**Background**
University and industrial labs that test indoor wireless links need a moving station that carries their radio equipment along repeatable paths. Trolleys pushed by hand do not repeat. We want a four-wheeled research rover, sold with the instruments fitted. We expect to build 300 a year.

**Goals**
- Carry 27 kg on top, besides the instruments; users rearrange equipment without drilling.
- Reach 2.5 m/s on a level floor, and climb a 10 degree ramp fully loaded.
- Turn about, fully loaded, in a passage 800 mm wide.
- Run for two hours with instruments on.
- Stop within 1 m from full speed when the stop button is pressed or power fails, and within 2 m when commands cease. The computer keeps logging after a stop.

**Constraints**
- Height at most 600 mm, to pass under benches. Empty mass at most 22 kg, for two people on stairs.
- At least 50 mm clear underneath, for cable ramps.
- Dusty indoor floors; no rain or washing.
- Instruments: a mini PC of 117 x 112 x 51 mm (19 V, 40 W), a radio board of 106 x 185 mm (12 V, 15 W) with three antennas, and a positioning tag board of 36 x 90 mm, held high and clear of metal.
- The existing dock supplies 24 V at 3.2 A through two sprung pins, 50 mm apart, which press upward 82 mm above the floor. Its hook rises midway between them.
- Build cost at most €2,400 without instruments; tooling at most €70,000.
- We are a small robot maker with printers, a machine shop, sheet-metal work and electronics assembly. Regional suppliers offer castings, plastic and rubber moulding, extrusions, pressings, gears, heat treatment and coatings.

## Design

**What the floor and the payload ask**

The empty rover is estimated at 18.5 kg, so it weighs 45.5 kg loaded, or 112 N a wheel on average. The frame's middle lies 22 mm behind the wheels' middle, so each rear wheel carries 265 x 22 / 310 / 2 = 9 N more.

- Ramp: 45.5 x 9.81 x sin 10° = 78 N. On a 127 mm wheel radius that is 4.9 N m a side.
- Turning on the spot: the tyres scrub sideways. With a 310 mm wheelbase and a 352 mm track, each side needs friction x half the weight x 0.127 m x 0.66. At a friction of 0.8 that is about 6 N m empty and 15 N m loaded.

Scrubbing sizes the drive, not the ramp.

**Turning in 800 mm with few motors**

| Choice | Taken | Alternative | Why it loses |
|---|---|---|---|
| Steering | Sides driven at different speeds | Steered front wheels | Cannot turn on the spot |
| Drive | One gearmotor a side, toothed belt to the front wheel | Four gearmotors | Two more gearmotors and bridges against the cost limit; the front pair would take the fan's place |
| Link | Rubber belt | Roller chain | Needs oil over lab floors |
| Motor position | Beside the axle, through spur gears | In line with the axle | Each motor with head and encoder is 102 mm long; two need 204 mm in a hull 130 mm wide inside |
| Equipment mount | Slotted rails | Tapped plate | Fixed hole pattern means drilling |

Over its tyres the rover is 564 x 430 mm, so it sweeps a circle of 709 mm about its middle.

The belt's outside runs 64 mm from the axle. Clearance of 50 mm therefore needs a tyre of at least 228 mm. A 4.10/3.50-4 pneumatic tyre, 254 mm across, leaves 63 mm.

**Two motors in a narrow hull**

The motors lie across the rear, head to tail, one above the other. Each sits 36 mm from the axle, 37 degrees above or below its level. Their centres are then 43.3 mm apart, just enough for 42 mm cans with a silicone pad between.

A 46:1 planetary head and a 28:44 spur pair give 72.3:1. A 24:48 pair would turn the wheels at 190 rpm running light, which is 2.5 m/s with no reserve for drag, and only 2.1 m/s on packs run down to 12 V. The chosen pair is 27% faster on the same centres, and the controller caps the speed at 2.5 m/s. The motor gives 7.6 mN m an ampere above 1.8 A. At 82% efficiency that makes about 6.6 N m a side at 16.5 A and 17.2 N m at the 40 A limit. The ramp is inside the rating before drag, the empty turn up to a friction of 0.8 x 6.6 / 6.1 = 0.87. The loaded turn is inside the peak only, so it may last seconds.

Nylon swells with humidity, so the hull must not set the gears' centre distance. Each steel motor plate stands on three aluminium posts fixed to the metal bearing carrier. At 17.2 N m the teeth carry 17.2 / 0.022 = 782 N, which calls for case-hardened gears.

**Belt and wheel bearings**

Two 34-tooth pulleys and a 96-tooth belt of 10 mm pitch link the wheels at 1:1. In a loaded turn the front wheel takes half of 15 N m, a belt pull of 7.5 / 0.054 = 139 N. A tension of 120 N in each span keeps the slack side taut. The front carriers are eccentric by 5 mm and turn 24 degrees each way, which moves the axle 2 mm each way; no separate tensioner is needed.

Each axle runs in two 6002 bearings 35 mm apart. The wheel stands 72.5 mm outside the outer one, which therefore takes 121 x 107.5 / 35 = 372 N at the rear. In a loaded turn, 73 N of sideways scrub at the floor adds up to 73 x 127 / 35 = 265 N. The belt runs only 2 mm outside that bearing's centre, so its pull hardly bends the axle there.

**Carrying 27 kg over moving belts**

The payload box's floor rests on the hull lid. Its sides step up 26 mm and pass 9 mm above the belts. Half the payload, 135 N, hangs 62 mm outside the floor's edge. Over 420 mm of 2 mm sheet that is about 30 MPa, low for 5052. The long rails' centre lines lie 12.5 mm inside the walls' outer faces, so the deck carries the load only a short way.

**Materials and processes at 300 a year**

| Pieces | Material | Process | What it asks |
|---|---|---|---|
| Hull tub, lid, battery case | PA6-GF30 | Injection moulding | Drafted walls; slides for the tub's four sides |
| End caps | ABS | Injection moulding | Sloping shut-offs at the notches |
| Pulleys | PA6-GF30 | Moulding, tips turned | Draft taken off where the belt bears |
| Belts | Chloroprene on aramid | Rubber moulding | Endless cord ply |
| Bearing carriers, wheel adapters | 6061-T6 | Turning, milling | Carrier seats bored in one chucking |
| Axles | 42CrMo4 | Turning, hardening, grinding | Relief grooves at the collar |
| Gears, pinions | 16MnCr5 | Hobbing, case-hardening | Broached hexagon bores |
| Motor plates | S235 | Laser, milling | Gear-centre seats milled together |
| Rim halves | DC01 | Pressing | One shape for both halves |
| Box tray, end plates | 5052-H32 | Laser; tray bent | Relief notches at the tabs |
| Deck | Acetal | Laser | Flat sheet |
| Rails, beams | 6063-T6 | Sawn profile | Square ends |
| Beam brackets | 304 | Laser | One flat shape for both hands |
| Tag case, cover, post | PETG | Printing | Post's layers along its length |
| Gaskets | Foam, nitrile | Cut from sheet | Hard stops in the hull |

The hull earns its moulds: the tub alone holds 50 threaded inserts, four bearing ports and one motor's saddle. The box is sheet metal because another large mould would strain the tooling limit.

**Power, air and cables**

Two 147 Wh packs sit in a case that comes off from below. Each has its own fuse, meter and charger. A 60 mm fan draws filtered air in at the front of the belly; the air passes the board and motors and leaves by ten slots at the rear.

A nine-contact socket on the lid feeds the box. Its contacts carry 5 A each and empty packs raise the payload current to 5.4 A, so supply and ground use two contacts each. No cable crosses a moving joint.

The stop button drops a relay on each motor, which puts the motor across 0.22 ohm. The relays also drop when power fails. After a press of the button the PC stays on.

The motor itself adds about 0.1 ohm, as its head turns at 380 rpm running light and at 340 rpm on 16.5 A. The loaded rover then slows with a time constant of 45.5 x 0.127² x 0.32 / (2 x 0.0076² x 72.3²) = 0.389 s and rolls 2.5 x 0.389 = 0.97 m. With 0.33 ohm it would roll 1.3 m. The current starts at 34 A, which loads each planetary head with 34 x 0.0076 x 46 = 11.9 N m. Its peak is 12 N m, so the resistance can go no lower. The head's own loss, 14% at its rated point, raises the load to as much as 11.9 / 0.86 = 13.8 N m, less what the slowing rotor takes up. Unless the rotor's inertia, to be had from the maker, accounts for the 1.8 N m above the peak, a stronger head must be fitted; whether the heads stand this is to be tested.

A stop begins at 2.5 / 0.389 = 6.4 m/s². The loaded rover's centre of mass lies about 155 + 22 x 27 / 45.5 = 168 mm behind the front axles, so the rear wheels lift if it is higher than 168 x 9.81 / 6.4 = 258 mm. In reverse the front wheels lift above 142 x 9.81 / 6.4 = 218 mm. The rails' top is at 288 mm: heavy equipment must sit low, and a tall load may tip the rover. This stays open. In reverse even a flat load is too high unless the empty rover's centre of mass lies below 116 mm, under its axles, so the reverse speed must be capped lower. Forward, the buyer must say how high the loads reach; a longer wheelbase or a softer start to the braking may follow.

**Assembly and service**

1. Set the inserts; place the gearmotors in their floor pockets.
2. Grease the gears and pinions, push the bearing units in from outside and screw them to the hull, the rear ones also to the motor plates.
3. Fit fan, dock contacts, end caps and main board, then battery and lid.
4. Fit each belt with its pulleys and tension it by turning the front carrier with a rod through the pulley.
5. Add box, PC, deck, frame, radio and tag; close the end plates and bolt on the wheels.

The packs come out after four screws. Gear grease is renewed whenever the lid is off.

**Check against the brief**

The model below does not yet contain the back-up battery and the holding brakes asked for here. Both must be in it before release.

| Target | Verdict |
|---|---|
| 27 kg payload | About 30 MPa in the tray, with the load shared by both long rails; plastic deck and hull to be tested |
| 2.5 m/s | Met by the sums: 242 rpm running light gives 3.2 m/s, and packs run down to 12 V still give 3.2 x 12 / 14.4 = 2.7 m/s. Drag may then take half the rated torque, 3.3 N m a side or 2 x 3.3 / 0.127 = 52 N, before the speed falls to 2.5 m/s. That is over a tenth of the loaded weight; to be tested |
| 10 degree ramp, loaded | 4.9 of 6.6 N m a side leaves 1.7 N m, or 27 N in all, for rolling drag. That is 6% of the loaded weight; drag has to be measured |
| Turn in 800 mm, loaded | 709 mm about its middle, and more as the load shifts the pivot, so to be tested; for seconds at a time; stalls above a friction of about 0.8 x 17.2 / 15 = 0.92, and floors with more grip would need stronger gearmotors |
| Two hours | 294 Wh gives 147 W for two hours; less 4.5 A x 14.4 V = 65 W for instruments and fan, 82 W is left for driving; to be tested |
| Stop in 1 m, or 2 m on lost commands | Estimated 0.97 m, with hardly any reserve; drag, left out of the sum, shortens it, and the spinning wheels and motors lengthen it. So do the relays, as the last 0.03 m is gone in 0.012 s; their release time and these inertias must be added to the sum before release. 0.3 s of silence adds 0.75 m, which makes 1.72 m; to be tested, also for the load on the planetary heads and for tipping with a tall payload |
| Logging after a stop | Met after the button or lost commands, which cut only the drive; missed when the packs themselves fail. For that the PC needs a small back-up battery in the payload box; how long it must last is a question to the buyer, and its size, place and charging follow from the answer |
| Height 600 mm | Met: 493 mm |
| 22 kg empty | 18.5 kg estimated, without brakes and back-up battery; to be weighed |
| 50 mm clearance | Met: 63 mm under the belts, less about 3 mm of tyre sag, as 121 N at 1 bar flattens 1210 mm² |
| Rearranging without drilling | Met by the rails |
| Dusty indoor floors | Filter, seals and gaskets; to be tested |
| Instruments and dock | Instruments drawn at the brief's sizes, each in its place. Dock contacts 50 mm apart and 82.5 mm up before tyre sag, for pins at 82 mm; charging and latching to be tested. The tag board starts 369 mm up, 46 mm above the radio's heat sink, on a plastic post; its ranging to be tested |
| Cost and tooling | Not costed; served by two gearmotors, a sheet-metal box and printed tag parts. Quotes must be set against €2,400 and €70,000 before release |

There is no holding brake, so the unpowered rover creeps down a ramp, loaded at up to 9.81 x sin 10° x 0.389 = 0.66 m/s, and must be parked on the level. This is a miss, which I do not accept: each motor needs a spring-applied brake that holds more than the ramp's 4.9 N m a side at the wheels. Only 7 mm is free between each motor's tail and the wall, so the hull must be widened for it, and turning circle, current and cost have to be worked out.

I accept two weak spots. The vented hull is not watertight. The electronics draw a little current when switched off, so the packs are unplugged for long storage.

design.py (build123d, millimetres) builds the pieces and their assembly, and ends with product, the parts list, where each made piece names the folder of its shop programs. Its other words: bodies: what moves as one, the first standing still; joins: how the copies of a body hold; joints: a tree, each at 0 in the pose drawn; couples: gears, screws, belts and cables; rolls: how it runs on the floor; order: each copy with the way it comes from, and how far; show: about six seconds of the product at work; along: threaded on before the wire is fixed; carries: the load of its use; yearly: how many are made in a year; spec: the ratings, loads, sizes and flows of such a product; drives: what moves each axis; tools: tool points with their payload; harnesses: wires and cables with their ends, holds and runs, cut to length. Part 1 of 4:

FILE: design.py
"""Four-wheeled skid-steer research rover with a payload box, a software radio and a UWB tag. The front is at -y, the rover's left at +x."""

import math

from build123d import *


# ---- Skeleton
TYRE_D, TYRE_W = 254, 78
WHEELBASE, TRACK = 310, 352
AXLE_Y, AXLE_Z = WHEELBASE / 2, TYRE_D / 2
PAYLOAD_KG = 27

# ---- Shop standards
PITCH = {3: 0.5, 4: 0.7, 5: 0.8, 6: 1}  # metric coarse threads
CLEAR = {3: 3.4, 4: 4.5, 5: 5.5, 6: 6.6}  # clearance holes, ISO 273 medium
INSERT_D, INSERT_L = {3: 4, 4: 5}, {3: 5, 4: 6}  # brass heat-set inserts: the hole that they are sold for; their knurl, 0.6 wider, is left off
CLINCH_HOLE, STANDOFF_HOLE = {4: 5.4, 5: 6.4}, 4.2  # self-clinching nuts and M3 standoffs
SINK = 2.24  # ISO 10642 head, in screw diameters
LEAD = 0.5  # lead-in chamfer
DRAFT, SHUT_OFF = 1, 5  # of moulded walls, and of notches where the mould's halves shut on each other
GATE_RELIEF = 7  # a sheet that seats on a moulding has this hole over the sprue's stub
GASKET_T, GASKET_GAP = 1, 0.8  # the carriers' nitrile gaskets, free and squeezed
FOAM_T, FOAM_GAP = 3, 2  # closed-cell gaskets of lid and battery, free and squeezed
STOP_R, CARRIER_STOP_R, STOP_PLAY = 3.6, 4.5, 0.2  # rims round the screws, which set a gasket's squeeze

# ---- Tyre and rim
BEAD_R, BEAD_W, RIM_HALF_W = 51, 9, 25  # 4 inch bead seat
RIM_R, RIM_FLARE, RIM_T, RIM_BEND = 60, 1.5, 1.5, 3.5
WELL_R, WELL_H, WELL_STEP = 46, 12, 5  # the dish inside the bead seat
TREAD_DEPTH, TREAD_COUNT, CROWN_R, CARCASS_T = 2.2, 32, 42, 5
SIDEWALL_R = 86  # where the tyre is widest
TREAD_LANDS = (0, 16, 32, 58)  # the rows' edges, in degrees off the crown
TREAD_ROWS = ((20.5, 10.2, -1, 0), (20, 10.2, 1, 0), (18, 16.5, -1, 0.5))  # a block's length, width and bevelled side, and the row's stagger
BLOCK_BEVEL, BLOCK_NOTCH = (5, 3), (2, 2.5)
SHOULDER_RIB, SHOULDER_RIB_W = [(92, 36), (92, 39), (99, 39), (106, 37.4), (108.5, 35.6), (105, 32.5)], 16.4  # each shoulder block runs on down the side wall
WALL_RING = [(66, 32), (66, 34.2), (68, 35.4), (69, 33)]  # the fitting line round the rim
RIM_BOLT_R, HUB_BOLT_R, RIM_BORE = 34, 20, 28.2
VALVE_D, VALVE_R, VALVE_Z, VALVE_TOP = 7, 37, 9, 24

# ---- Hull; heights are measured from the axles
HULL_W, HULL_L, HULL_R, WALL = 136, 380, 6, 3
FLOOR_Z, SEAM_Z, LID_Z, HULL_TOP = -47, 41, 44, 47
TUB_TOP = LID_Z - FOAM_GAP
INNER_DRAFT = 0.6
BAY_Y, BAY_L, ROOF_Z = -17, 204, -1  # battery bay in the belly
RIB_T, RIB_H = 1.8, 5
TUB_RIB_Y, LID_RIB_Y = (-100, -52, 5, 48), (-125, -100, 25, 95)
SADDLE_X, SADDLE_W, SADDLE_H = 24, 42, 11  # ribs that cradle the gearmotors
SKIRT_T, GROOVE_PLAY = 1.7, 0.3
LUG_OUT, LUG_R, LUG_H = 5.5, 4, 6
LUGS = [(s * (HULL_W / 2 + LUG_OUT), y, 90 - 90 * s) for s in (1, -1) for y in (-85, 0, 85)] + [(x, s * (HULL_L / 2 + LUG_OUT), 90 * s) for s in (1, -1) for x in (-36, 36)]  # x, y, heading
BOSS_R = {3: 4, 4: 5}
BOSS_OUT = 5  # the end caps' bosses stand out from the end walls
TRAY_SCREWS = [(x, y) for y in (-165, 0, 175) for x in (-45, 45)]
SOCKET_Y, SOCKET_HOLE = -165, 20.2  # GX20 payload socket
SOCKET_RING, SOCKET_RECESS = (20, 1), (22.6, 0.8)  # its O-ring, and the ring's seat in the lid
WINDOW = (91, 30)  # battery plugs and fuses are reached through this, under the main board
FAN, FAN_T, FAN_FLANGE, FAN_BORE, FAN_HUB, FAN_PITCH, FAN_HOLE = 60, 25, 4, 57, 31, 50, 4.3  # it draws air through the belly at the front
FAN_Y, FILTER_T, GUARD_T = (BAY_Y - BAY_L / 2 - HULL_L / 2) / 2, 1.5, 1.6
OUTLETS, OUTLET, OUTLET_PITCH, OUTLET_Y = 10, (32, 5), 8, 109  # the air leaves under the motors

# ---- End cap
CAP_W, CAP_DEPTH, CAP_TOP, CAP_BOTTOM, CAP_WALL = 138, 15, 43, -43, 3
CAP_ROUND, CAP_CHAMFER = 6, 5
CAP_FILLET = 1  # inside corners; a larger one would sink the face
CAP_SLOT_W, CAP_SLOT_TOP, CAP_SLOT_DEPTH, CAP_LATCH_Z = 12, -6, 7, -32  # ramp and notch for the dock's latch
CAP_CATCH_W, CAP_CATCH_H = 10, 12  # the latch's hook rises through this window behind the ramp
CAP_UPPER, CAP_LOWER = [(-50, 36), (60, 36)], [(-25, -27), (25, -27)]
CAP_BORE_D, CAP_BORE_DEPTH, CAP_BOSS_R = 6, 5, 4.5
CONTACT_W, CONTACT_T, CONTACT_FOOT = 8, 1, 8
CONTACT_RISE, STUD_D, STUD_L = 27, 3, 16  # a stud, clinched into the contact above its screw, takes the current inside
CONTACT_STUDS = [(x, z + CONTACT_RISE) for x, z in CAP_LOWER]
CONTACT_NUTS = (3.5, 6.7)  # inside the wall, with a ring terminal locked between them

# ---- Battery
CASE_W, CASE_L, CASE_WALL, CASE_R = 122, 176, 2.5, 6
CASE_FLANGE_L, CASE_H = 200, ROOF_Z - FOAM_GAP - FLOOR_Z
CASE_SCREWS = [(x, y) for y in (-94.5, 94.5) for x in (-45, 45)]
PACK, PACK_Y, PACK_PLAY = (112, 67, 40), 50.5, 0.4
PAD, CUSHION = (100, 55, 5), (50, 24, 3)  # foam on top of each pack and on its ends

# ---- Wheel bearings; X sizes are distances from the rover's middle plane
AXLE_D, BEARING_D, BEARING_W, BEARING_RING_D, BEARING_SPAN = 15, 32, 9, 20.4, 35  # 6002-2RS
JOURNAL_D, SLIP_D = 15.01, 14.98  # k6 under the bearings, f7 under gear and adapter
COLLAR_D, COLLAR_L, STUB_L = 20, 15, 34.5
RELIEF_D, RELIEF_W = 14.4, 1.1  # grinding relief at the collar
CLIP_D, CLIP_W, SHIM_T = 14.3, 1.1, 1  # groove for DIN 471 15 x 1
AXLE_TAIL, END_THREAD, END_DRILL = 1.9, 17, 20
BORE_CLIP_D, BORE_CLIP_W = 33.7, 1.3  # groove for DIN 472 32 x 1.2
SEAL_D, SEAL_W, SEAL_DEPTH = 35, 7, 7.3
KEY_W, KEY_DEPTH, KEYWAY_TO, HUB_KEY_L = 5, 3, 9.8, 28  # DIN 6885 A
END_WASHER = (6.4, 18, 3)  # thick and hardened: it bears with its rim only, and spans the bore of adapter or gear
CARRIER_X, CARRIER_L, LIP_L, LIP_D, NOSE_D = 62, 56.5, 2, 28, 42
PORT_D, SPIGOT_D, SPIGOT_L = 54, 53.8, 12
FLANGE_D, FLANGE_T, FLANGE_BOLT_R, FLANGE_FILLET, GASKET_D = 100, 5.5, 34, 2, 84
ECCENTRIC, SWING, PIN_HOLE = 5, 24, 4.5  # a front axle stands off its spigot; turning the carrier in its slots moves it 2 each way and sets the belt to 120 N a span
FLANGE_WASHER = (4.3, 9, 0.8)
FLANGE_X = CARRIER_X + SPIGOT_L
SEAT_X = FLANGE_X - GASKET_GAP
BEARING_X = CARRIER_X + LIP_L
BEARING_STACK = BEARING_SPAN + BEARING_W
COLLAR_X = BEARING_X + BEARING_STACK
SLEEVE_L, SLEEVE_EDGE, INNER_SLEEVE, OUTER_SLEEVE = BEARING_SPAN - BEARING_W, 0.3, (15.2, 19), (28, 31.8)

# ---- Gearmotors and spur stage
MODULE, GEAR_TEETH, PINION_TEETH, BACKLASH = 1, 44, 28, 0.06
GEAR_W, GEAR_L, GEAR_HUB_D, PINION_W, TOOTH_LEAD = 9, 11.5, 24, 10, 0.8
GEAR_HEX, PINION_HEX, HEX_PLAY, HEX_SETBACK = 13, 10, 0.08, 0.5  # both wheels sit on hexagons
GEAR_X = BEARING_X - SHIM_T - GEAR_L
CENTRES, MOTOR_ANGLE = MODULE * (GEAR_TEETH + PINION_TEETH) / 2, 37
MOTOR_AT = (CENTRES * math.cos(math.radians(MOTOR_ANGLE)), CENTRES * math.sin(math.radians(MOTOR_ANGLE)))  # ahead of the rear axle, and off its level
MOTOR_Y, MOTOR_Z = AXLE_Y - MOTOR_AT[0], MOTOR_AT[1]
HEAD_D, HEAD_L, CAN_D, CAN_L, ENCODER_D, ENCODER_L = 42, 34, 42, 60, 18, 8
PILOT_D, PILOT_L, MOTOR_BOLT_R, MOTOR_THREAD = 22, 2.5, 16, 8
SHAFT_D, SHAFT_L, SHAFT_SHOULDER, SHAFT_CLIP_D = 12, 19, 6.5, 9.6
PLATE_X, PLATE_T, PLATE_HOLE = 44, 6, 20
PLATE_FRONT, PLATE_BACK, PLATE_HALF_H, PLATE_RELIEF = 51, -18, 42, 1  # it is cut away round the other side's motor
FOOT_W, FOOT_H, FOOT_PLAY = 13, 6, 0.2  # its foot stands in a pocket of the tub until the posts take over
POST_PLACES, POST_D = ((43, 8), (FLANGE_BOLT_R, 90), (FLANGE_BOLT_R, 270)), 10  # radius and angle
POST_PILOT_D, POST_ROOT_L, POST_PRESS, POST_NOSE_L, POST_PLAY, POST_LEAD, POST_END_PLAY = 7, 3, 0.04, 1.6, 0.03, 0.6, 0.1
POST_FLOAT = 0.4  # the first post's seat locates the motor plate; the second is wider by this, and the third, which clocks it, longer
POST_HOLE, POST_TUBE_R, POST_L = 10.5, 6.7, FLANGE_X - PLATE_X - PLATE_T
MOTOR_PAD = (70, 10, 1.5)

# ---- Belt drive
BELT_PITCH, PULLEY_TEETH = 10, 34  # T10 tooth form
BELT_TEETH = PULLEY_TEETH + 2 * WHEELBASE // BELT_PITCH
PITCH_R = PULLEY_TEETH * BELT_PITCH / (2 * math.pi)
BELT_LAND, BELT_TOOTH_H, BELT_TOOTH_TIP, BELT_TOOTH_ROOT = 1, 2.5, 3.5, 5.3
BELT_W, BELT_BACK, BELT_PLAY = 40, 4, 0.5
CORD_T, CORD_COVER = 0.6, 2  # the cord ply on the pitch line, and the rubber over its outer edge
CLEATS, CLEAT_H, CLEAT_TIP, CLEAT_ROOT = 26, 6, 4, 7
PULLEY_X, PULLEY_R, PULLEY_RIM_W, PULLEY_BORE_R, TOOTH_PLAY = 71.5, 58, 13.5, 48.4, 0.25
PULLEY_L, PULLEY_TAPER = PULLEY_RIM_W + BELT_W + 2 * BELT_PLAY, 0.4  # draft of bore and grooves; the tips, which carry the belt, are turned parallel
KEYHOLE_D = 14  # a key reaches the carrier's screws through pulley and disc
PULLEY_RIBS, PULLEY_RIB_R, PULLEY_RIB_H, PULLEY_GATE_R = 8, 23, 24, 18
DISC_D, DISC_T = 112, 2
ADAPTER_X = COLLAR_X + COLLAR_L
ADAPTER_D, ADAPTER_WAIST_D, ADAPTER_FLANGE_T, ADAPTER_POCKET_D = 52, 32, 10, 21
PULLEY_HOLE, PILOT_PLAY, RIM_PILOT_L = 24.2, 0.2, 4
ADAPTER_BACK, ADAPTER_FACE, ADAPTER_SEAT = WALL + DISC_T, TRACK / 2 - RIM_T - ADAPTER_X, STUB_L + 0.5
ADAPTER_L = ADAPTER_FACE + RIM_PILOT_L

# ---- Boards
BOARD_T, BOARD_HOLE, BOARD_R = 1.6, 3.2, 3
MAIN_W, MAIN_FRONT, MAIN_REAR, MAIN_Z = 116, -114, 60, 10
TONGUE_W, TONGUE_REAR = 74, 72  # between the motors' plugs
SPREADER, SPREADER_Y, THERMAL_PAD_T = (116, 24, 3), 21, 0.5
MAIN_SCREW_X = 52
MAIN_SCREWS = [(x, y) for y in (-101, BAY_Y, SPREADER_Y, 38) for x in (-MAIN_SCREW_X, MAIN_SCREW_X)] + [(0, y) for y in (-101, -39, SPREADER_Y, 66)]
PORT_AT, PEG_AHEAD, PEG_SPAN, PEG_D = (28, -97.5), 10.05, 12.6, 3  # the pegs of a right-angle Mini-Fit Jr. 2 x 4 header
PAYLOAD_BOARD, PAYLOAD_BOARD_Y, PAYLOAD_BOARD_Z = (100, 56), -105, 8
PAYLOAD_SCREWS = [(x, y) for y in (-23, 23) for x in (-45, 45)]
VOLTS, MOTOR_AMPS, PC_AMPS, RADIO_AMPS, CHARGE_AMPS, FAN_AMPS = 14.4, 16.5, 3, 1.2, 3.2, 0.3  # continuous currents
PAYLOAD_NETS = ["PAYLOAD", "GND", "CHARGE", "TX", "RX", "ON", "RUN"]  # pins 1 to 7 of the payload port

# ---- Payload box; heights are measured from the top of the hull
BOX_Z = AXLE_Z + HULL_TOP
BOX_W, BOX_L, BOX_H, STEP_H, SKIRT_W = 260, 420, 92, 26, 170
END_T, SHEET_T, SHEET_R = 3, 2, 2
DECK_W, DECK_T, DECK_R = 316, 5, 12
DECK_Z = BOX_Z + BOX_H
LEDGE_H = BOX_H - DECK_T - SHEET_T
TRAY_HALF = [(HULL_W / 2, 0), (HULL_W / 2, STEP_H), (BOX_W / 2, STEP_H), (BOX_W / 2, LEDGE_H), (DECK_W / 2, LEDGE_H)]  # its underside
TRAY_SECTION = [(-x, z) for x, z in TRAY_HALF[::-1]] + TRAY_HALF
TAB_W, TAB_H, TAB_HOLE_H, TAB_R, NOTCH_W, NOTCH_L = 14, 15, 8, 3, 2, 5
FLOOR_TAB_X, STEP_TAB_X, WALL_TAB_H = 48, 106, 68
TABS = [tab for s in (-1, 1) for tab in ((s * FLOOR_TAB_X, 0, 0), (s * STEP_TAB_X, STEP_H, 0), (s * BOX_W / 2, WALL_TAB_H, -90 * s))]  # root x, root z, lean
END_SCREWS = [(x + TAB_HOLE_H * math.sin(math.radians(a)), z + TAB_HOLE_H * math.cos(math.radians(a))) for x, z, a in TABS]
DECK_SCREWS = [(x, y) for y in (-193, 193) for x in (-144, 144)]
TRAY_SOCKET_HOLE = 32
TRAY_SLOT = (6.5, CLEAR[4])  # at the front and rear screws, for the scatter of the lid's shrinkage
TIE_X, TIE_Y, TIE_SLOT, TIE_SPAN = 81, (-60, 80, 130), (2.5, 5), 6.5  # bridges for cable ties
BUTTON_HOLE, BUTTON_H, RESET_X, POWER_X, CHARGE_HOLE, CHARGE_X = 16.2, 58, 60, 100, 12.2, 26  # in the rear plate
STOP_HOLE, STOP_AT = 22.3, (80, 162)  # on the deck behind the radio, facing up
VENTS, VENT, VENT_PITCH, VENT_AT = 12, (36, 4), 10, (-45, 58)
GROMMET_HOLE, GROMMET_BORE, GROMMETS = 30, 24, [(72, -105), (0, 172)]
PC, PC_Y, PC_SCREW_SPAN = (117, 112, 51), 66, 95  # 4 x 4 inch mini PC
PC_PLATE_W, PC_PLATE_T, PC_PLATE_EDGE, PC_PLATE_BAR = 110, 3, 8, 18
CONVERTER, CONVERTER_AT, CONVERTER_SPAN, CONVERTER_EAR_T = (38, 58, 22), (107, 10), 70, 2

# ---- Frame
RAIL, RAIL_SLOT, RAIL_BORE, RAIL_R = 20, (6.2, 1.6, 11, 3.4, 6.1), 4.2, 1.5  # slot 6 profile: opening, lip, width inside, depth of that width, depth
CROSS_RAIL_L, LONG_RAIL_L, FRAME_Y, RAIL_LIFT, RAIL_BEVEL = 235, 360, 22, 2, 0.8
RAIL_X, RAIL_Y = CROSS_RAIL_L / 2, LONG_RAIL_L / 2  # centre lines, from the frame's middle
RAIL_Z = DECK_Z + RAIL_LIFT + RAIL / 2
FRAME_TOP = RAIL_Z + RAIL / 2
RAIL_SCREWS = [(s * RAIL_X, FRAME_Y + y, 90) for s in (-1, 1) for y in (-130, 130)] + [(s * 60, FRAME_Y + s * RAIL_Y, 0) for s in (-1, 1)]  # x, y, heading of the slot
CORNER_W, CORNER_T, CORNER_HOLE = 17, 3, 12.5
BEAM, BEAM_SLOT, BEAM_R, BEAM_BEVEL = 10, (3, 1, 5, 1.8, 3), 0.5, 0.3
BEAM_L, BEAM_X, BEAM_Y = 285, 12.5, (-50, 125)
SHORT_BEAM_L, SHORT_BEAM_X, SHORT_BEAM_SPAN = 150, -16, 110
BRACKET_W, BRACKET_L, BRACKET_T = 33, 32, 1.5
BRACKET_INSET, BRACKET_REACH = 15.5, 18  # the beam's bolt lies inboard of the rail, the rail's screw beside the beam
SHORT_BEAM_Y = FRAME_Y + RAIL_Y - BRACKET_INSET
BEAM_Z = FRAME_TOP + BRACKET_T + BEAM / 2
BEAM_TOP = BEAM_Z + BEAM / 2

# ---- Radio and antennas
RADIO_W, RADIO_L, RADIO_X, RADIO_LIFT, RADIO_HOLE_X = 106, 185, 5, 8, (-42, -9, 52)
RADIO_Y, RADIO_Z = sum(BEAM_Y) / 2, BEAM_TOP + RADIO_LIFT
RADIO_TOP, RADIO_REAR = RADIO_Z + BOARD_T, RADIO_Y + RADIO_L / 2
CARD_W, CARD_L, CARD_X, CARD_Y, CARD_LIFT = 69, 100, 21.5, -80, 10  # FMC card, VITA 57.1, at its 10 mm stacking height
CARD_Z = RADIO_TOP + CARD_LIFT
CARD_TOP, CARD_FRONT = CARD_Z + BOARD_T, CARD_Y - CARD_L / 2
SMA_D, SMA_PITCH, SMA_L, SMA_GRIP, SMA_SPACING = 6.35, 0.706, 10, 4, 18.5  # 1/4-36
SMA_X = [CARD_X + (k - 1.5) * SMA_SPACING for k in range(4)]
ELBOW_Y, ELBOW_OUT, TIMING_AT, LAN_X, JACK_X = -42, 14, (49, -98), 12, 30
RADIO_CHIPS, RADIO_HEADERS = [(-28, -28), (-12, 5), (-12, 35), (25, 60)], [(-43, y) for y in (17, 58, 99)]
RADIO_CANS, RADIO_CAN = [(x, y) for x in (-27, -18) for y in (66, 84, 102)], (6.3, 5.8)
RADIO_KEYS, CARD_CHIPS = [(-27, y) for y in (18, 30, 42)], [(CARD_X, CARD_Y - 10), (-2, -92), (-2, -72)]
TALL_KNUCKLE, TALL_LEAN, KNURLS = 41, (-1, 14), 12
TALL_ROD = [(6.4, -6), (6.6, 76), (3.5, 114), (3.1, 168)]  # radius, height over the hinge
SHORT_KNUCKLE, SHORT_LEAN = 22, 52
SHORT_ROD = [(3.6, -4), (4, 12), (5, 50), (5, 80)]

# ---- Tag
TAG_W, TAG_D, TAG_H, TAG_WALL, TAG_R = 50, 56, 158, 2.4, 1.5
TAG_AT = (83, 0, 414)  # middle of its front face
TAG_PILLAR_Z, TAG_PILLAR_D, TAG_PILLAR_PILOT, TAG_LIP = (-64, 64), 7, 2.3, 3
TAG_BOARD, TAG_BOARD_GRID, TAG_BOARD_LIFT, TAG_BOARD_PILOT = (36, 90), (28, 82), 6, 1.75
TAG_LEAD_X, TAG_LEAD_Y, TAG_NOTCH_W = (-7, 7), 12, 5
MAST_W, MAST_T, MAST_H, MAST_X = 38, 10, 170, 79
MAST_ARM_T, MAST_BOLT_X, MAST_GUSSET = 8, (68, 90), (6, 48, 45)
MAST_SCREWS = [(x, TAG_AT[1] + TAG_D + MAST_T / 2) for x in MAST_BOLT_X]  # up through the deck
TIES = [(28, -24, 4), (5, 0, -24), (-38, 8, 16)]  # height on the tag, slope across, slope toward the back
TIE_W, TIE_T, TIE_HEAD = 3.6, 1.2, (8, 6, 6)

UP, DOWN = (Align.CENTER, Align.CENTER, Align.MIN), (Align.CENTER, Align.CENTER, Align.MAX)


# ---- Sketches


def polar(r, angle):
    return r * math.cos(math.radians(angle)), r * math.sin(math.radians(angle))


def lean(height, angle=DRAFT):
    return height * math.tan(math.radians(angle))


def outline(corners):
    """A closed outline through (x, y) or (x, y, corner radius), facing +z."""
    points = [c[:2] for c in corners]
    if sum(a[0] * b[1] - a[1] * b[0] for a, b in zip(points, points[1:] + points[:1])) < 0:
        points.reverse()
    with BuildSketch() as sketch:
        Polygon(*points, align=None)
        for x, y, radius in (c for c in corners if len(c) == 3):
            fillet(sketch.vertices().sort_by_distance((x, y, 0))[0], radius)
    return sketch.sketch


def half_section(corners):
    """The section of a round piece through (r, z), ready to revolve about z."""
    return Plane.XZ * outline(corners)


def strip(path, t, r):
    """The section of a sheet that lies to the left of path, with bends of inner radius r."""
    ways = [(Vector(b) - Vector(a)).normalized() for a, b in zip(path, path[1:])]
    near, far = [], []
    for point, before, after in zip(path, ways[:1] + ways, ways + ways[-1:]):
        off = Vector(point) + Vector(0, 0, 1).cross(before + after) * (t / (1 + before.dot(after)))
        turn = before.cross(after).Z
        radii = ((), ()) if abs(turn) < 1e-9 else ((r + t,), (r,)) if turn > 0 else ((r,), (r + t,))
        near.append((*point, *radii[0]))
        far.append((off.X, off.Y, *radii[1]))
    return outline(near + far[::-1])


def gear_outline(teeth):
    """20 degree involute teeth, the first on +x."""
    pitch_r = MODULE * teeth / 2
    base, root, tip = pitch_r * math.cos(math.radians(20)), pitch_r - 1.25 * MODULE, pitch_r + MODULE

    def involute(r):
        a = math.acos(min(base / r, 1))
        return math.degrees(math.tan(a) - a)

    def flank(k, side):
        half = 90 / teeth - math.degrees(BACKLASH / 2 / pitch_r) + involute(pitch_r)
        return [polar(r, 360 * k / teeth + side * (half - involute(r))) for r in (root, pitch_r, tip)]

    rising, falling = flank(0, -1), flank(0, 1)
    with BuildLine() as tooth:
        ThreePointArc(*rising)
        RadiusArc(falling[2], rising[2], tip)
        ThreePointArc(*falling[::-1])
        RadiusArc(flank(1, -1)[0], falling[0], root)
    with BuildSketch() as sketch:
        make_face([edge.rotate(Axis.Z, 360 * k / teeth) for k in range(teeth) for edge in tooth.edges()])
    return sketch.sketch


def hexagon(z, across):
    with BuildSketch(Plane.XY.offset(z)) as sketch:
        RegularPolygon(across / 2, 6, major_radius=False)
    return sketch.sketch


def slotted_square(size, slot, corner, bevel):
    """A square profile with a T-slot in each side, bevelled at its mouth."""
    opening, lip, width, straight, depth = slot
    half = [(opening / 2 + bevel, 0), (opening / 2, bevel), (opening / 2, lip), (width / 2, lip), (width / 2, straight), (width / 2 - depth + straight, depth)]
    cut = outline([(size / 2 - d, w) for w, d in half] + [(size / 2 - d, -w) for w, d in half[::-1]])
    with BuildSketch() as sketch:
        RectangleRounded(size, size, corner)
        with PolarLocations(0, 4):
            add(cut, mode=Mode.SUBTRACT)
    return sketch.sketch


def sharp_edges(hollow):
    """The edges of a hollow that would leave sharp inside corners in a moulding."""
    def fold(edge):
        a, b = (face.normal_at(edge @ 0.5) for face in hollow.faces() if edge in face.edges())
        return a.get_angle(b)

    return hollow.edges().filter_by(lambda edge: fold(edge) > 30 and not edge.is_interior)


def side_plane(side, x, y=0, z=0):
    """A plane on the left (1) or right (-1) side: its z points outboard, its x forward."""
    return Plane((side * x, y, z), x_dir=(0, -1, 0), z_dir=(side, 0, 0))


def end_plane(end, y, z=0):
    """A plane at the front (-1) or rear (1): its z points outward, its y up."""
    return Plane((0, end * y, z), x_dir=(-end, 0, 0), z_dir=(0, end, 0))


CORNERS = [(1, 1), (-1, 1), (1, -1), (-1, -1)]  # side and end: left rear, right rear, left front, right front
FLANGE_SCREWS = [polar(FLANGE_BOLT_R, 45 + 90 * k) for k in range(4)]
POSTS = [polar(r, a) for r, a in POST_PLACES]
POST_SLOT_ANGLE = math.degrees(math.atan2(POSTS[0][1] - POSTS[2][1], POSTS[0][0] - POSTS[2][0]))  # the third seat points at the first
LID_GATE, PULLEY_GATES = (0, 0), [polar(PULLEY_GATE_R, 45 + 90 * k) for k in range(4)]  # a pulley has one gate, and goes on four ways round
FAN_SCREWS = [(s * FAN_PITCH / 2, e * FAN_PITCH / 2) for s, e in CORNERS]
HUB_SCREWS = [polar(HUB_BOLT_R, 90 * k) for k in range(4)]
RIM_BOLTS = [polar(RIM_BOLT_R, 45 + 90 * k) for k in range(4)]
HEAD_SCREWS = [polar(MOTOR_BOLT_R, 90 * k) for k in range(4)]
MOTOR_SCREWS = [(MOTOR_AT[0] + x, MOTOR_AT[1] + y) for x, y in HEAD_SCREWS]
CONVERTER_SCREWS = [(s * CONVERTER_AT[0], CONVERTER_AT[1] + e * CONVERTER_SPAN / 2) for s in (1, -1) for e in (-1, 1)]
TIE_SLOTS = [(s * TIE_X + e * TIE_SPAN / 2, y) for s in (1, -1) for y in TIE_Y for e in (-1, 1)]


# ---- Hull


def bay_section(grow=0):
    """The battery bay seen from the side."""
    top, half = ROOF_Z + grow, BAY_L / 2 + grow
    mouth = half + lean(top - FLOOR_Z)
    return Plane.YZ * outline([(BAY_Y - mouth, FLOOR_Z), (BAY_Y + mouth, FLOOR_Z), (BAY_Y + half, top, 1.5 + grow), (BAY_Y - half, top, 1.5 + grow)])


def tub_room():
    """The inside of the tub, before ribs and bosses."""
    with BuildPart() as room:
        with BuildSketch(Plane.XY.offset(TUB_TOP)):
            RectangleRounded(HULL_W - 2 * WALL, HULL_L - 2 * WALL, HULL_R - WALL)
        extrude(amount=FLOOR_Z + WALL - TUB_TOP, taper=INNER_DRAFT)
        extrude(bay_section(WALL), HULL_W, both=True, mode=Mode.SUBTRACT)
        fillet(sharp_edges(room.part).filter_by_position(Axis.Z, FLOOR_Z, SEAM_Z), WALL / 2)
    return room.part


def make_hull_tub():
    roof = ROOF_Z + WALL
    with BuildPart() as room:
        add(tub_room())
        with BuildSketch(Plane.XY.offset(roof)):  # wall ribs
            with Locations([(s * (HULL_W / 2 - WALL), y) for s in (1, -1) for y in TUB_RIB_Y]):
                Rectangle(2 * RIB_H, RIB_T + 0.4)
        extrude(amount=SEAM_Z - 2 - roof, taper=INNER_DRAFT, mode=Mode.SUBTRACT)
        with BuildSketch(Plane.XY.offset(FLOOR_Z + WALL)):  # saddle of the lower motor
            with Locations((-SADDLE_X, MOTOR_Y), (SADDLE_X, MOTOR_Y)):
                Rectangle(RIB_T + 0.4, SADDLE_W)
        extrude(amount=SADDLE_H, taper=DRAFT, mode=Mode.SUBTRACT)
        with Locations(side_plane(1, 0, MOTOR_Y, -MOTOR_Z)):
            Cylinder(CAN_D / 2, 3 * SADDLE_X)
        with Locations([(s * (PLATE_X + PLATE_T / 2), AXLE_Y, FLOOR_Z + WALL) for s in (1, -1)]):
            add(foot_pocket(), mode=Mode.SUBTRACT)
    with BuildPart() as tub:
        with BuildSketch(Plane.XY.offset(FLOOR_Z)):
            RectangleRounded(HULL_W, HULL_L, HULL_R)
        extrude(amount=TUB_TOP - FLOOR_Z)
        chamfer(tub.edges().group_by(Axis.Z)[0], WALL / 2)
        extrude(bay_section(), HULL_W, both=True, mode=Mode.SUBTRACT)
        add(room.part, mode=Mode.SUBTRACT)
        out, seats = SEAT_X - HULL_W / 2 + 1, [side_plane(side, SEAT_X, end * AXLE_Y, -ECCENTRIC * (end < 0)) for side, end in CORNERS]
        with Locations(seats):  # seats of the bearing carriers
            Cone(PORT_D / 2 + WALL + lean(out), PORT_D / 2 + WALL, out, align=DOWN)
            with Locations(FLANGE_SCREWS):
                Cone(BOSS_R[4] + lean(out), BOSS_R[4], out, align=DOWN)
                Cylinder(CARRIER_STOP_R, GASKET_GAP, align=UP)
                Hole(INSERT_D[4] / 2, INSERT_L[4] + 0.5)
            Cone(PORT_D / 2, PORT_D / 2 + lean(SPIGOT_L, INNER_DRAFT), SPIGOT_L, align=DOWN, mode=Mode.SUBTRACT)
        with Locations(seats[:2]), Locations(POSTS):  # the motor plates' posts pass through these
            Cone(POST_TUBE_R + lean(out), POST_TUBE_R, out, align=DOWN)
            Cone(POST_HOLE / 2, POST_HOLE / 2 + lean(SPIGOT_L, INNER_DRAFT), SPIGOT_L, align=DOWN, mode=Mode.SUBTRACT)
        with Locations([end_plane(end, HULL_L / 2 + BOSS_OUT) for end in (-1, 1)]), Locations(CAP_UPPER + CAP_LOWER):  # bosses of the end caps
            Cone(BOSS_R[3] + lean(BOSS_OUT + 1), BOSS_R[3], BOSS_OUT + 1, align=DOWN)
            Cylinder(INSERT_D[3] / 2, INSERT_L[3] + 1, align=DOWN, mode=Mode.SUBTRACT)
        with Locations(end_plane(-1, HULL_L / 2 + BOSS_OUT)), Locations(CONTACT_STUDS):  # the dock contacts' studs pass into the hull
            Cone(BOSS_R[3] + lean(BOSS_OUT + 1), BOSS_R[3], BOSS_OUT + 1, align=DOWN)
            Hole(CLEAR[3] / 2, BOSS_OUT + 2 * WALL)
        with Locations([Location((x, y, SEAM_Z), heading) for x, y, heading in LUGS]):
            add(lid_lug())
        for x, y in MAIN_SCREWS:
            top = board_boss_top(y)
            with Locations((x, y, top)):
                Cone(BOSS_R[3] + lean(top - roof), BOSS_R[3], top - roof, align=DOWN)
                Cylinder(INSERT_D[3] / 2, INSERT_L[3] + 0.5, align=DOWN, mode=Mode.SUBTRACT)
        with Locations([(x, BAY_Y + y, ROOF_Z) for x, y in CASE_SCREWS]):
            Cone(BOSS_R[4], BOSS_R[4] - lean(INSERT_L[4] + WALL), INSERT_L[4] + WALL, align=UP)
            Cylinder(STOP_R, FOAM_GAP, align=DOWN)
            Hole(INSERT_D[4] / 2, INSERT_L[4])
        with BuildSketch(Plane.XY.offset(ROOF_Z)):
            with Locations((0, BAY_Y)):
                RectangleRounded(*WINDOW, 3)
        extrude(amount=WALL, taper=DRAFT, mode=Mode.SUBTRACT)
        with BuildSketch(Plane.XY.offset(FLOOR_Z)):  # air inlet and outlets
            with Locations((0, FAN_Y)):
                Circle(FAN_BORE / 2)
                with PolarLocations(0, 2, angular_range=180):
                    Rectangle(FAN, WALL, mode=Mode.SUBTRACT)
                with Locations(FAN_SCREWS):
                    Circle(CLEAR[5] / 2)
            with Locations((0, OUTLET_Y)), GridLocations(OUTLET_PITCH, 0, OUTLETS, 1):
                SlotOverall(*OUTLET, rotation=90)
        extrude(amount=WALL, mode=Mode.SUBTRACT)
    return tub.part


def foot_pocket():
    """Stands on the floor and places a motor plate in all three directions."""
    thick, wide, sole = PLATE_T + 2 * FOOT_PLAY, FOOT_W + 2 * FOOT_PLAY, -PLATE_HALF_H - FOOT_PLAY - FLOOR_Z - WALL
    with BuildPart() as pocket:
        with BuildSketch():
            RectangleRounded(thick + 2 * RIB_T, wide + 2 * RIB_T, RIB_T)
        extrude(amount=FOOT_H, taper=DRAFT)
        with BuildSketch(Plane.XY.offset(sole)):
            Rectangle(thick, wide)
        extrude(amount=FOOT_H, taper=-DRAFT, mode=Mode.SUBTRACT)
        with Locations(side_plane(1, 0, 0, -FLANGE_BOLT_R - FLOOR_Z - WALL)):  # the lowest post passes over it
            Hole(POST_HOLE / 2)
    return pocket.part


def board_boss_top(y):
    """The bosses under the heat spreader are shorter."""
    return MAIN_Z - (SPREADER[2] + THERMAL_PAD_T) * (y == SPREADER_Y)


def lug_outline():
    """A lid screw's lug or ear, pointing along +x, with the screw at the origin."""
    root = LUG_R + 1
    return outline([(-LUG_OUT, -root), (LUG_R, -LUG_R, LUG_R - 0.5), (LUG_R, LUG_R, LUG_R - 0.5), (-LUG_OUT, root)])


def lug_wedge():
    """The lug seen from the side: its underside slopes toward the slide that forms it."""
    with BuildPart() as wedge:
        extrude(Plane.XZ * outline([(-LUG_OUT, 0), (-LUG_OUT, -LUG_H - 0.5), (LUG_R + 1, 0.5 - LUG_H), (LUG_R + 1, 0)]), 2 * LUG_R, both=True)
    return wedge.part


def lid_lug():
    with BuildPart() as lug:
        extrude(lug_outline(), -LUG_H - 1)
        add(lug_wedge(), mode=Mode.INTERSECT)
        Hole(INSERT_D[3] / 2)
    return lug.part


def wall_band(grow):
    """The top of the tub's wall, wider by grow on both sides."""
    with BuildSketch() as band:
        RectangleRounded(HULL_W + 2 * grow, HULL_L + 2 * grow, HULL_R + grow)
        RectangleRounded(HULL_W - 2 * (WALL + grow), HULL_L - 2 * (WALL + grow), HULL_R - WALL - grow, mode=Mode.SUBTRACT)
    return band.sketch


def make_hull_lid():
    edge = GROOVE_PLAY + SKIRT_T
    with BuildPart() as lid:
        with BuildSketch(Plane.XY.offset(SEAM_Z)):
            RectangleRounded(HULL_W + 2 * edge, HULL_L + 2 * edge, HULL_R + edge)
        extrude(amount=HULL_TOP - SEAM_Z, taper=DRAFT)
        with BuildSketch(Plane.XY.offset(SEAM_Z)):
            RectangleRounded(HULL_W - 2 * (WALL + edge), HULL_L - 2 * (WALL + edge), HULL_R - WALL - edge)
        extrude(amount=LID_Z - SEAM_Z, taper=DRAFT, mode=Mode.SUBTRACT)
        for x, y, heading in LUGS:
            extrude(Location((x, y, SEAM_Z), heading) * lug_outline(), LID_Z - SEAM_Z, taper=DRAFT)
        extrude(Plane.XY.offset(SEAM_Z) * wall_band(GROOVE_PLAY), LID_Z - SEAM_Z, mode=Mode.SUBTRACT)  # gasket groove
        with BuildSketch(Plane.XY.offset(LID_Z)):
            with Locations([(0, y) for y in LID_RIB_Y]):
                Rectangle(HULL_W - 2 * WALL - edge, RIB_T)
        extrude(amount=-RIB_H, taper=DRAFT)
        with BuildSketch(Plane.XY.offset(LID_Z)):  # saddle of the upper motor
            with Locations((-SADDLE_X, MOTOR_Y), (SADDLE_X, MOTOR_Y)):
                Rectangle(RIB_T + 0.4, SADDLE_W)
        extrude(amount=-SADDLE_H, taper=DRAFT)
        with Locations(side_plane(1, 0, MOTOR_Y, MOTOR_Z)):
            Cylinder(CAN_D / 2, 3 * SADDLE_X, mode=Mode.SUBTRACT)
        with Locations([(x, y, HULL_TOP) for x, y in TRAY_SCREWS]):
            Cone(BOSS_R[4] - lean(INSERT_L[4] + WALL), BOSS_R[4], INSERT_L[4] + WALL, align=DOWN)
            Cylinder(INSERT_D[4] / 2, INSERT_L[4] + 1, align=DOWN, mode=Mode.SUBTRACT)
        with Locations([(x, y, LID_Z) for x, y, _ in LUGS]):
            Hole(CLEAR[3] / 2)
        with Locations((0, SOCKET_Y, LID_Z)):
            Hole(SOCKET_HOLE / 2)
            Cylinder(SOCKET_RECESS[0] / 2, SOCKET_RECESS[1], align=UP, mode=Mode.SUBTRACT)
    return lid.part


def make_lid_gasket():
    with BuildPart() as gasket:
        extrude(wall_band(0), FOAM_T)
    return gasket.part


def cap_prism(corners, half_w, draft):
    """A side view (y, z) drawn across the cap, its ends drafted."""
    top = half_w - lean(CAP_DEPTH, draft)
    with BuildPart() as prism:
        extrude(Plane.YZ * outline(corners), CAP_W, both=True)
        extrude(Plane.XZ * outline([(-half_w, 0), (half_w, 0), (top, CAP_DEPTH), (-top, CAP_DEPTH)]), CAP_W, both=True, mode=Mode.INTERSECT)
    return prism.part


def cap_body(inset):
    low, high, face, slope = CAP_BOTTOM + inset, CAP_TOP - inset, CAP_DEPTH - inset, CAP_CHAMFER - inset / 2
    return cap_prism([(low, 0), (high, 0), (high - lean(face), face, CAP_ROUND - inset), (low + slope, face), (low + lean(face), face - slope)], CAP_W / 2 - inset, DRAFT)


def latch_slot():
    ramp = [(CAP_SLOT_TOP, CAP_DEPTH), (CAP_SLOT_TOP, CAP_DEPTH - 1), (CAP_LATCH_Z, CAP_DEPTH - CAP_SLOT_DEPTH), (CAP_LATCH_Z - lean(CAP_SLOT_DEPTH), CAP_WALL)]
    return cap_prism(ramp + [(CAP_BOTTOM, CAP_WALL), (CAP_BOTTOM, CAP_DEPTH)], CAP_SLOT_W / 2, -DRAFT)


def cap_notches():
    """Room for the lid's skirt, its lugs and the dock contacts."""
    lugs, contacts = [(x, CAP_TOP) for x, _, heading in LUGS if heading == 90], [(x, CAP_BOTTOM) for x, _ in CAP_LOWER]
    with BuildPart() as notches:
        for places, width, depth in (([(0, CAP_TOP)], CAP_W + 2 * CAP_WALL, WALL), (lugs, 3 * LUG_R, LUG_OUT + LUG_R + 0.5), (contacts, CONTACT_W + 2, BOSS_OUT + CONTACT_T + 0.3)):
            with BuildSketch():
                with Locations(places):
                    Rectangle(width, 4 * CAP_WALL)
            extrude(amount=depth, taper=SHUT_OFF)
    return notches.part


def make_end_cap():
    """Lies with its open back on z = 0 and y up."""
    # the rear one is like the front one
    inner, step = CAP_DEPTH - CAP_WALL, CAP_LATCH_Z + CAP_WALL
    backing = [(CAP_SLOT_TOP + 2 * CAP_WALL, inner), (step, inner - CAP_SLOT_DEPTH), (step - lean(CAP_SLOT_DEPTH), 0), (CAP_BOTTOM, 0), (CAP_BOTTOM, inner)]
    with BuildPart() as hollow:
        add(cap_body(CAP_WALL))
        add(cap_prism(backing, CAP_SLOT_W / 2 + CAP_WALL, -DRAFT), mode=Mode.SUBTRACT)
        fillet(sharp_edges(hollow.part).filter_by_position(Axis.Z, CAP_WALL, CAP_DEPTH), CAP_FILLET)
        for places, seat in ((CAP_UPPER, BOSS_OUT), (CAP_LOWER, BOSS_OUT + CONTACT_T)):
            with Locations([(x, y, seat) for x, y in places]):
                Cone(CAP_BOSS_R + lean(seat), CAP_BOSS_R, seat, align=DOWN)
                Cone(CAP_BOSS_R, CAP_BOSS_R + lean(inner), inner, align=UP, mode=Mode.SUBTRACT)
    with BuildPart() as cap:
        add(cap_body(0))
        add([hollow.part, latch_slot(), cap_notches()], mode=Mode.SUBTRACT)
        with BuildSketch():  # the ramp's end stands free as a lip, which the hook catches from behind
            with Locations((0, CAP_LATCH_Z)):
                Rectangle(CAP_CATCH_W, CAP_CATCH_H)
        extrude(amount=inner - CAP_SLOT_DEPTH, taper=DRAFT, mode=Mode.SUBTRACT)
        with Locations([(x, y, CAP_DEPTH) for x, y in CAP_UPPER + CAP_LOWER]):
            Hole(CLEAR[3] / 2)
            Cone(CAP_BORE_D / 2, CAP_BORE_D / 2 + lean(CAP_BORE_DEPTH), CAP_BORE_DEPTH, align=DOWN, mode=Mode.SUBTRACT)
    return cap.part


CONTACT_DROP = CAP_LOWER[0][1] - CAP_BOTTOM + CONTACT_T + 0.5  # from its screw to its underside


def make_dock_contact():
    """Its screw is at the origin; the foot turns outward under the end cap."""
    with BuildPart() as contact:
        extrude(Plane.YZ * strip([(-CONTACT_DROP, CONTACT_FOOT), (-CONTACT_DROP, 0), (CONTACT_RISE, 0)], CONTACT_T, CONTACT_T), CONTACT_W / 2, both=True)
        Hole(CLEAR[3] / 2)
        with Locations((0, CONTACT_RISE)):
            Cylinder(2 * STUD_D, CONTACT_T, align=UP)
            Hole(STUD_D / 2)
    return contact.part


# ---- Battery


def make_battery_case():
    """The flange's top is z = 0."""
    with BuildPart() as case:
        with BuildSketch():
            RectangleRounded(CASE_W, CASE_L, CASE_R)
        extrude(amount=-CASE_H, taper=DRAFT)
        chamfer(case.edges().group_by(Axis.Z)[0], WALL / 2)
        with BuildSketch():
            RectangleRounded(HULL_W, CASE_FLANGE_L, CASE_R)
        extrude(amount=-WALL, taper=DRAFT)
        flange = case.faces().filter_by(Plane.XY).sort_by(Axis.Z)[1]
        fillet(flange.inner_wires()[0].edges(), WALL / 2)
        with BuildSketch():
            RectangleRounded(CASE_W - 2 * CASE_WALL, CASE_L - 2 * CASE_WALL, CASE_R - CASE_WALL)
        extrude(amount=CASE_WALL - CASE_H, taper=DRAFT, mode=Mode.SUBTRACT)
        fillet(case.edges(Select.LAST).group_by(Axis.Z)[0], 1)
        with BuildSketch(Plane.XY.offset(CASE_WALL - CASE_H)):  # ribs that keep the packs off the plugs
            with GridLocations(0, 2 * (PACK_Y - PACK_PLAY) - PACK[1] - RIB_T, 1, 2):
                Rectangle(CASE_W - 2 * CASE_WALL, RIB_T)
        extrude(amount=RIB_H, taper=DRAFT)
        with Locations(CASE_SCREWS):
            Hole(CLEAR[4] / 2)
    return case.part


def make_battery_gasket():
    with BuildPart() as gasket:
        with BuildSketch():
            RectangleRounded(HULL_W - 2, CASE_FLANGE_L, CASE_R)
            RectangleRounded(CASE_W - 2 * CASE_WALL, CASE_L - 2 * CASE_WALL, CASE_R - CASE_WALL, mode=Mode.SUBTRACT)
            for x, y in CASE_SCREWS:
                SlotCenterPoint((x, math.copysign(CASE_FLANGE_L / 2, y)), (x, y), 2 * (STOP_R + STOP_PLAY), mode=Mode.SUBTRACT)
        extrude(amount=FOAM_T)
    return gasket.part


def rounded_block(size, r, holes=(), d=0):
    with BuildPart() as block:
        with BuildSketch():
            RectangleRounded(*size[:2], r)
            if holes:
                with Locations(holes):
                    Circle(d / 2, mode=Mode.SUBTRACT)
        extrude(amount=size[2])
    return block.part


def make_battery_pad():
    return rounded_block(PAD, 5)


def make_battery_cushion():
    return rounded_block(CUSHION, 3)


# ---- Bearing units

FLANGE_BACK = SPIGOT_L + FLANGE_T
FLANGE_FACE = [(FLANGE_D / 2 - LEAD, SPIGOT_L), (FLANGE_D / 2, SPIGOT_L + LEAD)]
NOSE_SIDE = [(NOSE_D / 2 - LEAD, CARRIER_L), (NOSE_D / 2, CARRIER_L - LEAD), (NOSE_D / 2, FLANGE_BACK, FLANGE_FILLET), (FLANGE_D / 2 - LEAD, FLANGE_BACK), (FLANGE_D / 2, FLANGE_BACK - LEAD)]
CARRIER_BORE = [(SEAL_D / 2 + 0.4, CARRIER_L), (SEAL_D / 2, CARRIER_L - 1), (SEAL_D / 2, CARRIER_L - SEAL_DEPTH), (BEARING_D / 2 + LEAD, CARRIER_L - SEAL_DEPTH),
                (BEARING_D / 2, CARRIER_L - SEAL_DEPTH - LEAD), (BEARING_D / 2, LIP_L), (LIP_D / 2, LIP_L), (LIP_D / 2, 0)]


def carrier(offset):
    """Its spigot lies offset from the bore, along y."""
    with BuildPart() as body:
        revolve(half_section([(0, SPIGOT_L)] + FLANGE_FACE + NOSE_SIDE[::-1] + [(0, CARRIER_L)]), Axis.Z)
        with Locations((0, offset)):
            Cylinder(SPIGOT_D / 2, SPIGOT_L, align=UP)
        chamfer(body.edges().group_by(Axis.Z)[0], 2 * LEAD)
        revolve(half_section([(0, CARRIER_L)] + CARRIER_BORE + [(0, 0)]), Axis.Z, mode=Mode.SUBTRACT)
        with Locations((0, 0, LIP_L + BEARING_STACK)):
            Cylinder(BORE_CLIP_D / 2, BORE_CLIP_W, align=UP, mode=Mode.SUBTRACT)
    return body.part


PIN_HOLES = [(s * FLANGE_BOLT_R, ECCENTRIC) for s in (-1, 1)]  # a rod through the pulley turns the carrier by these


def make_idler_carrier():
    with BuildPart() as idler:
        add(carrier(ECCENTRIC))
        with BuildSketch(Plane.XY.offset(SPIGOT_L)):
            for k in range(4):
                SlotArc(CenterArc((0, ECCENTRIC), FLANGE_BOLT_R, 45 + 90 * k - SWING, 2 * SWING, mode=Mode.PRIVATE), CLEAR[4])
        extrude(amount=FLANGE_T, mode=Mode.SUBTRACT)
        with Locations(PIN_HOLES):
            Hole(PIN_HOLE / 2)
    return idler.part


def make_drive_carrier():
    with BuildPart() as drive:
        add(carrier(0))
        with Locations(FLANGE_SCREWS + POSTS):
            Hole(CLEAR[4] / 2)
        with Locations([(x, y, SPIGOT_L) for x, y in POSTS]):
            Cylinder(POST_PILOT_D / 2, POST_ROOT_L + POST_END_PLAY, align=UP, mode=Mode.SUBTRACT)
    return drive.part

def make_carrier_gasket():
    with BuildPart() as gasket:
        with BuildSketch():
            Circle(GASKET_D / 2)
            with Locations(POSTS[0]):
                Circle(POST_TUBE_R)
            Circle(PORT_D / 2 + 0.2, mode=Mode.SUBTRACT)
            with Locations(FLANGE_SCREWS):
                Circle(CARRIER_STOP_R + STOP_PLAY, mode=Mode.SUBTRACT)
            with Locations(POSTS):
                Circle(POST_D / 2, mode=Mode.SUBTRACT)
        extrude(amount=GASKET_T)
    return gasket.part


AXLE_END, HUB_KEY_Z, SHIM_Z = COLLAR_L + STUB_L, COLLAR_L + STUB_L / 2, -BEARING_STACK - SHIM_T
HEX_Z = SHIM_Z + HEX_SETBACK
IDLER_TAIL, DRIVE_TAIL = SHIM_Z - CLIP_W - AXLE_TAIL, HEX_Z - GEAR_L


def axle_sides(tail, stock=0):
    """The axle's outline from its inner end to the collar, and from its outer end over the collar."""
    slip, journal, collar = SLIP_D / 2 + stock, JOURNAL_D / 2 + stock, COLLAR_D / 2 + stock
    inner = [(slip - LEAD - stock, tail), (slip, tail + LEAD + stock), (slip, HEX_Z), (journal, -BEARING_STACK), (journal, 0), (collar, 0)]
    outer = [(slip - LEAD - stock, AXLE_END), (slip, AXLE_END - LEAD - stock), (slip, COLLAR_L), (collar - 0.7 - stock, COLLAR_L), (collar, COLLAR_L - 3 * (0.7 + stock))]
    return inner, outer


def end_hole(z, way):
    """The section of an M6 hole that goes in from z, up (1) or down (-1)."""
    tap_r = (6 - PITCH[6]) / 2
    return half_section([(r, z + way * deep) for r, deep in ((0, 0), (3, 0), (3, END_THREAD), (tap_r, END_THREAD), (tap_r, END_DRILL), (0, END_DRILL + 0.6 * tap_r))])


def axle_groove(z, d, w):
    return half_section([(d / 2, z), (COLLAR_D, z), (COLLAR_D, z + w), (d / 2, z + w)])


def axle(tail):
    """z = 0 is the collar's face against the outer bearing."""
    inner, outer = axle_sides(tail)
    with BuildPart() as shaft:
        revolve(half_section([(0, tail)] + inner + outer[::-1] + [(0, AXLE_END)]), Axis.Z)
        for cut in (end_hole(AXLE_END, -1), axle_groove(-RELIEF_W, RELIEF_D, RELIEF_W), axle_groove(COLLAR_L, RELIEF_D, RELIEF_W)):
            revolve(cut, Axis.Z, mode=Mode.SUBTRACT)
        with BuildSketch(Plane.YZ.offset(AXLE_D / 2 - KEY_DEPTH)):
            with Locations((0, HUB_KEY_Z)):
                SlotOverall(HUB_KEY_L, KEY_W, rotation=90)
        extrude(amount=KEY_W, mode=Mode.SUBTRACT)
    return shaft.part


def make_drive_axle():
    """An end screw clamps the gear on its hexagon."""
    with BuildPart() as shaft:
        add(axle(DRIVE_TAIL))
        with BuildSketch(Plane.XY.offset(DRIVE_TAIL)):
            Circle(COLLAR_D / 2)
            RegularPolygon((GEAR_HEX - HEX_PLAY) / 2, 6, major_radius=False, mode=Mode.SUBTRACT)
        extrude(amount=GEAR_L, mode=Mode.SUBTRACT)
        revolve(end_hole(DRIVE_TAIL, 1), Axis.Z, mode=Mode.SUBTRACT)
    return shaft.part


def make_idler_axle():
    with BuildPart() as shaft:
        add(axle(IDLER_TAIL))
        revolve(axle_groove(SHIM_Z - CLIP_W, CLIP_D, CLIP_W), Axis.Z, mode=Mode.SUBTRACT)
    return shaft.part


def ring(bore, d, length, edge=0.0):
    with BuildPart() as part:
        Cylinder(d / 2, length, align=UP)
        Hole(bore / 2)
        if edge:
            chamfer(part.edges().filter_by(GeomType.CIRCLE), edge)
    return part.part


def make_inner_sleeve():
    return ring(*INNER_SLEEVE, SLEEVE_L, SLEEVE_EDGE)


def make_outer_sleeve():
    return ring(*OUTER_SLEEVE, SLEEVE_L, SLEEVE_EDGE)


# ---- Spur stage


def chamfered_bore(d, length):
    return half_section([(0, 0), (d / 2 + LEAD, 0), (d / 2, LEAD), (d / 2, length - LEAD), (d / 2 + LEAD, length), (0, length)])


def spur_gear(teeth, width, length, across):
    """The chamfered ends lead the teeth into mesh."""
    tip = MODULE * (teeth + 2) / 2
    with BuildPart() as gear:
        extrude(gear_outline(teeth), width, dir=(0, 0, 1))
        for z, way in ((0, 1), (width, -1)):
            revolve(half_section([(tip - TOOTH_LEAD, z), (tip + TOOTH_LEAD, z), (tip + TOOTH_LEAD, z + 2 * way * TOOTH_LEAD)]), Axis.Z, mode=Mode.SUBTRACT)
        if length > width:
            Cylinder(GEAR_HUB_D / 2, length, align=UP)
        revolve(chamfered_bore(across - HEX_PLAY, length), Axis.Z, mode=Mode.SUBTRACT)
        extrude(hexagon(0, across), length, mode=Mode.SUBTRACT)
    return gear.part


def make_axle_gear():
    return spur_gear(GEAR_TEETH, GEAR_W, GEAR_L, GEAR_HEX)


def make_pinion():
    return spur_gear(PINION_TEETH, PINION_W, PINION_W, PINION_HEX)


def post_seats():
    """A close hole, a free hole and a close slot."""
    with BuildSketch() as seats:
        with Locations(POSTS[0]):
            Circle(POST_PILOT_D / 2)
        with Locations(POSTS[1]):
            Circle((POST_PILOT_D + POST_FLOAT) / 2)
        with Locations(POSTS[2]):
            SlotCenterToCenter(POST_FLOAT, POST_PILOT_D, rotation=POST_SLOT_ANGLE)
    return seats.sketch


def make_motor_plate():
    """The axle is at the origin; the gearmotor lies against z = 0. It has a foot at each end, as it lies the other way up on the other side."""
    half, h, relief = FOOT_W / 2, PLATE_HALF_H, CAN_D / 2 + PLATE_RELIEF
    front = [(half, -h, 2.5), (half, relief - MOTOR_Z, relief), (PLATE_FRONT, relief - MOTOR_Z, 5), (PLATE_FRONT, h, 18), (3 * half, h, 8), (half + 4, h - FOOT_H, 2), (half, h - FOOT_H, 1.5), (half, h, 2.5)]
    back = [(-half, h, 2.5), (-half, PORT_D / 2, 20), (PLATE_BACK, 0, 25), (-half, -PORT_D / 2, 20), (-half, -h, 2.5)]
    with BuildPart() as plate:
        extrude(outline(front + back), PLATE_T)
        with Locations((0, 0, PLATE_T)):
            Hole(PLATE_HOLE / 2)
            with Locations(MOTOR_SCREWS):
                CounterSinkHole(CLEAR[3] / 2, SINK * 3 / 2, counter_sink_angle=90)
            with Locations(POSTS):
                Hole(4 / 2)  # M4
        extrude(Plane.XY.offset(PLATE_T) * post_seats(), -POST_NOSE_L - POST_END_PLAY, mode=Mode.SUBTRACT)
        with Locations(Location((*MOTOR_AT, 0), (180, 0, 0))):
            CounterSinkHole(PILOT_D / 2, PILOT_D / 2 + LEAD, counter_sink_angle=90)
    return plate.part


def post_end(d, length):
    return [(d / 2 - POST_LEAD, -length), (d / 2, POST_LEAD - length), (d / 2, 0), (POST_D / 2, 0)]


POST_ROOT = post_end(POST_PILOT_D + POST_PRESS, POST_ROOT_L)
POST_NOSE = [(r, POST_L - z) for r, z in post_end(POST_PILOT_D - POST_PLAY, POST_NOSE_L)]


def make_plate_post():
    """Its root is pressed into the carrier; its nose finds the motor plate."""
    with BuildPart() as post:
        revolve(half_section([(CLEAR[4] / 2, -POST_ROOT_L)] + POST_ROOT + POST_NOSE[::-1] + [(CLEAR[4] / 2, POST_L + POST_NOSE_L)]), Axis.Z)
    return post.part


def make_motor_pad():
    return rounded_block(MOTOR_PAD, 2)
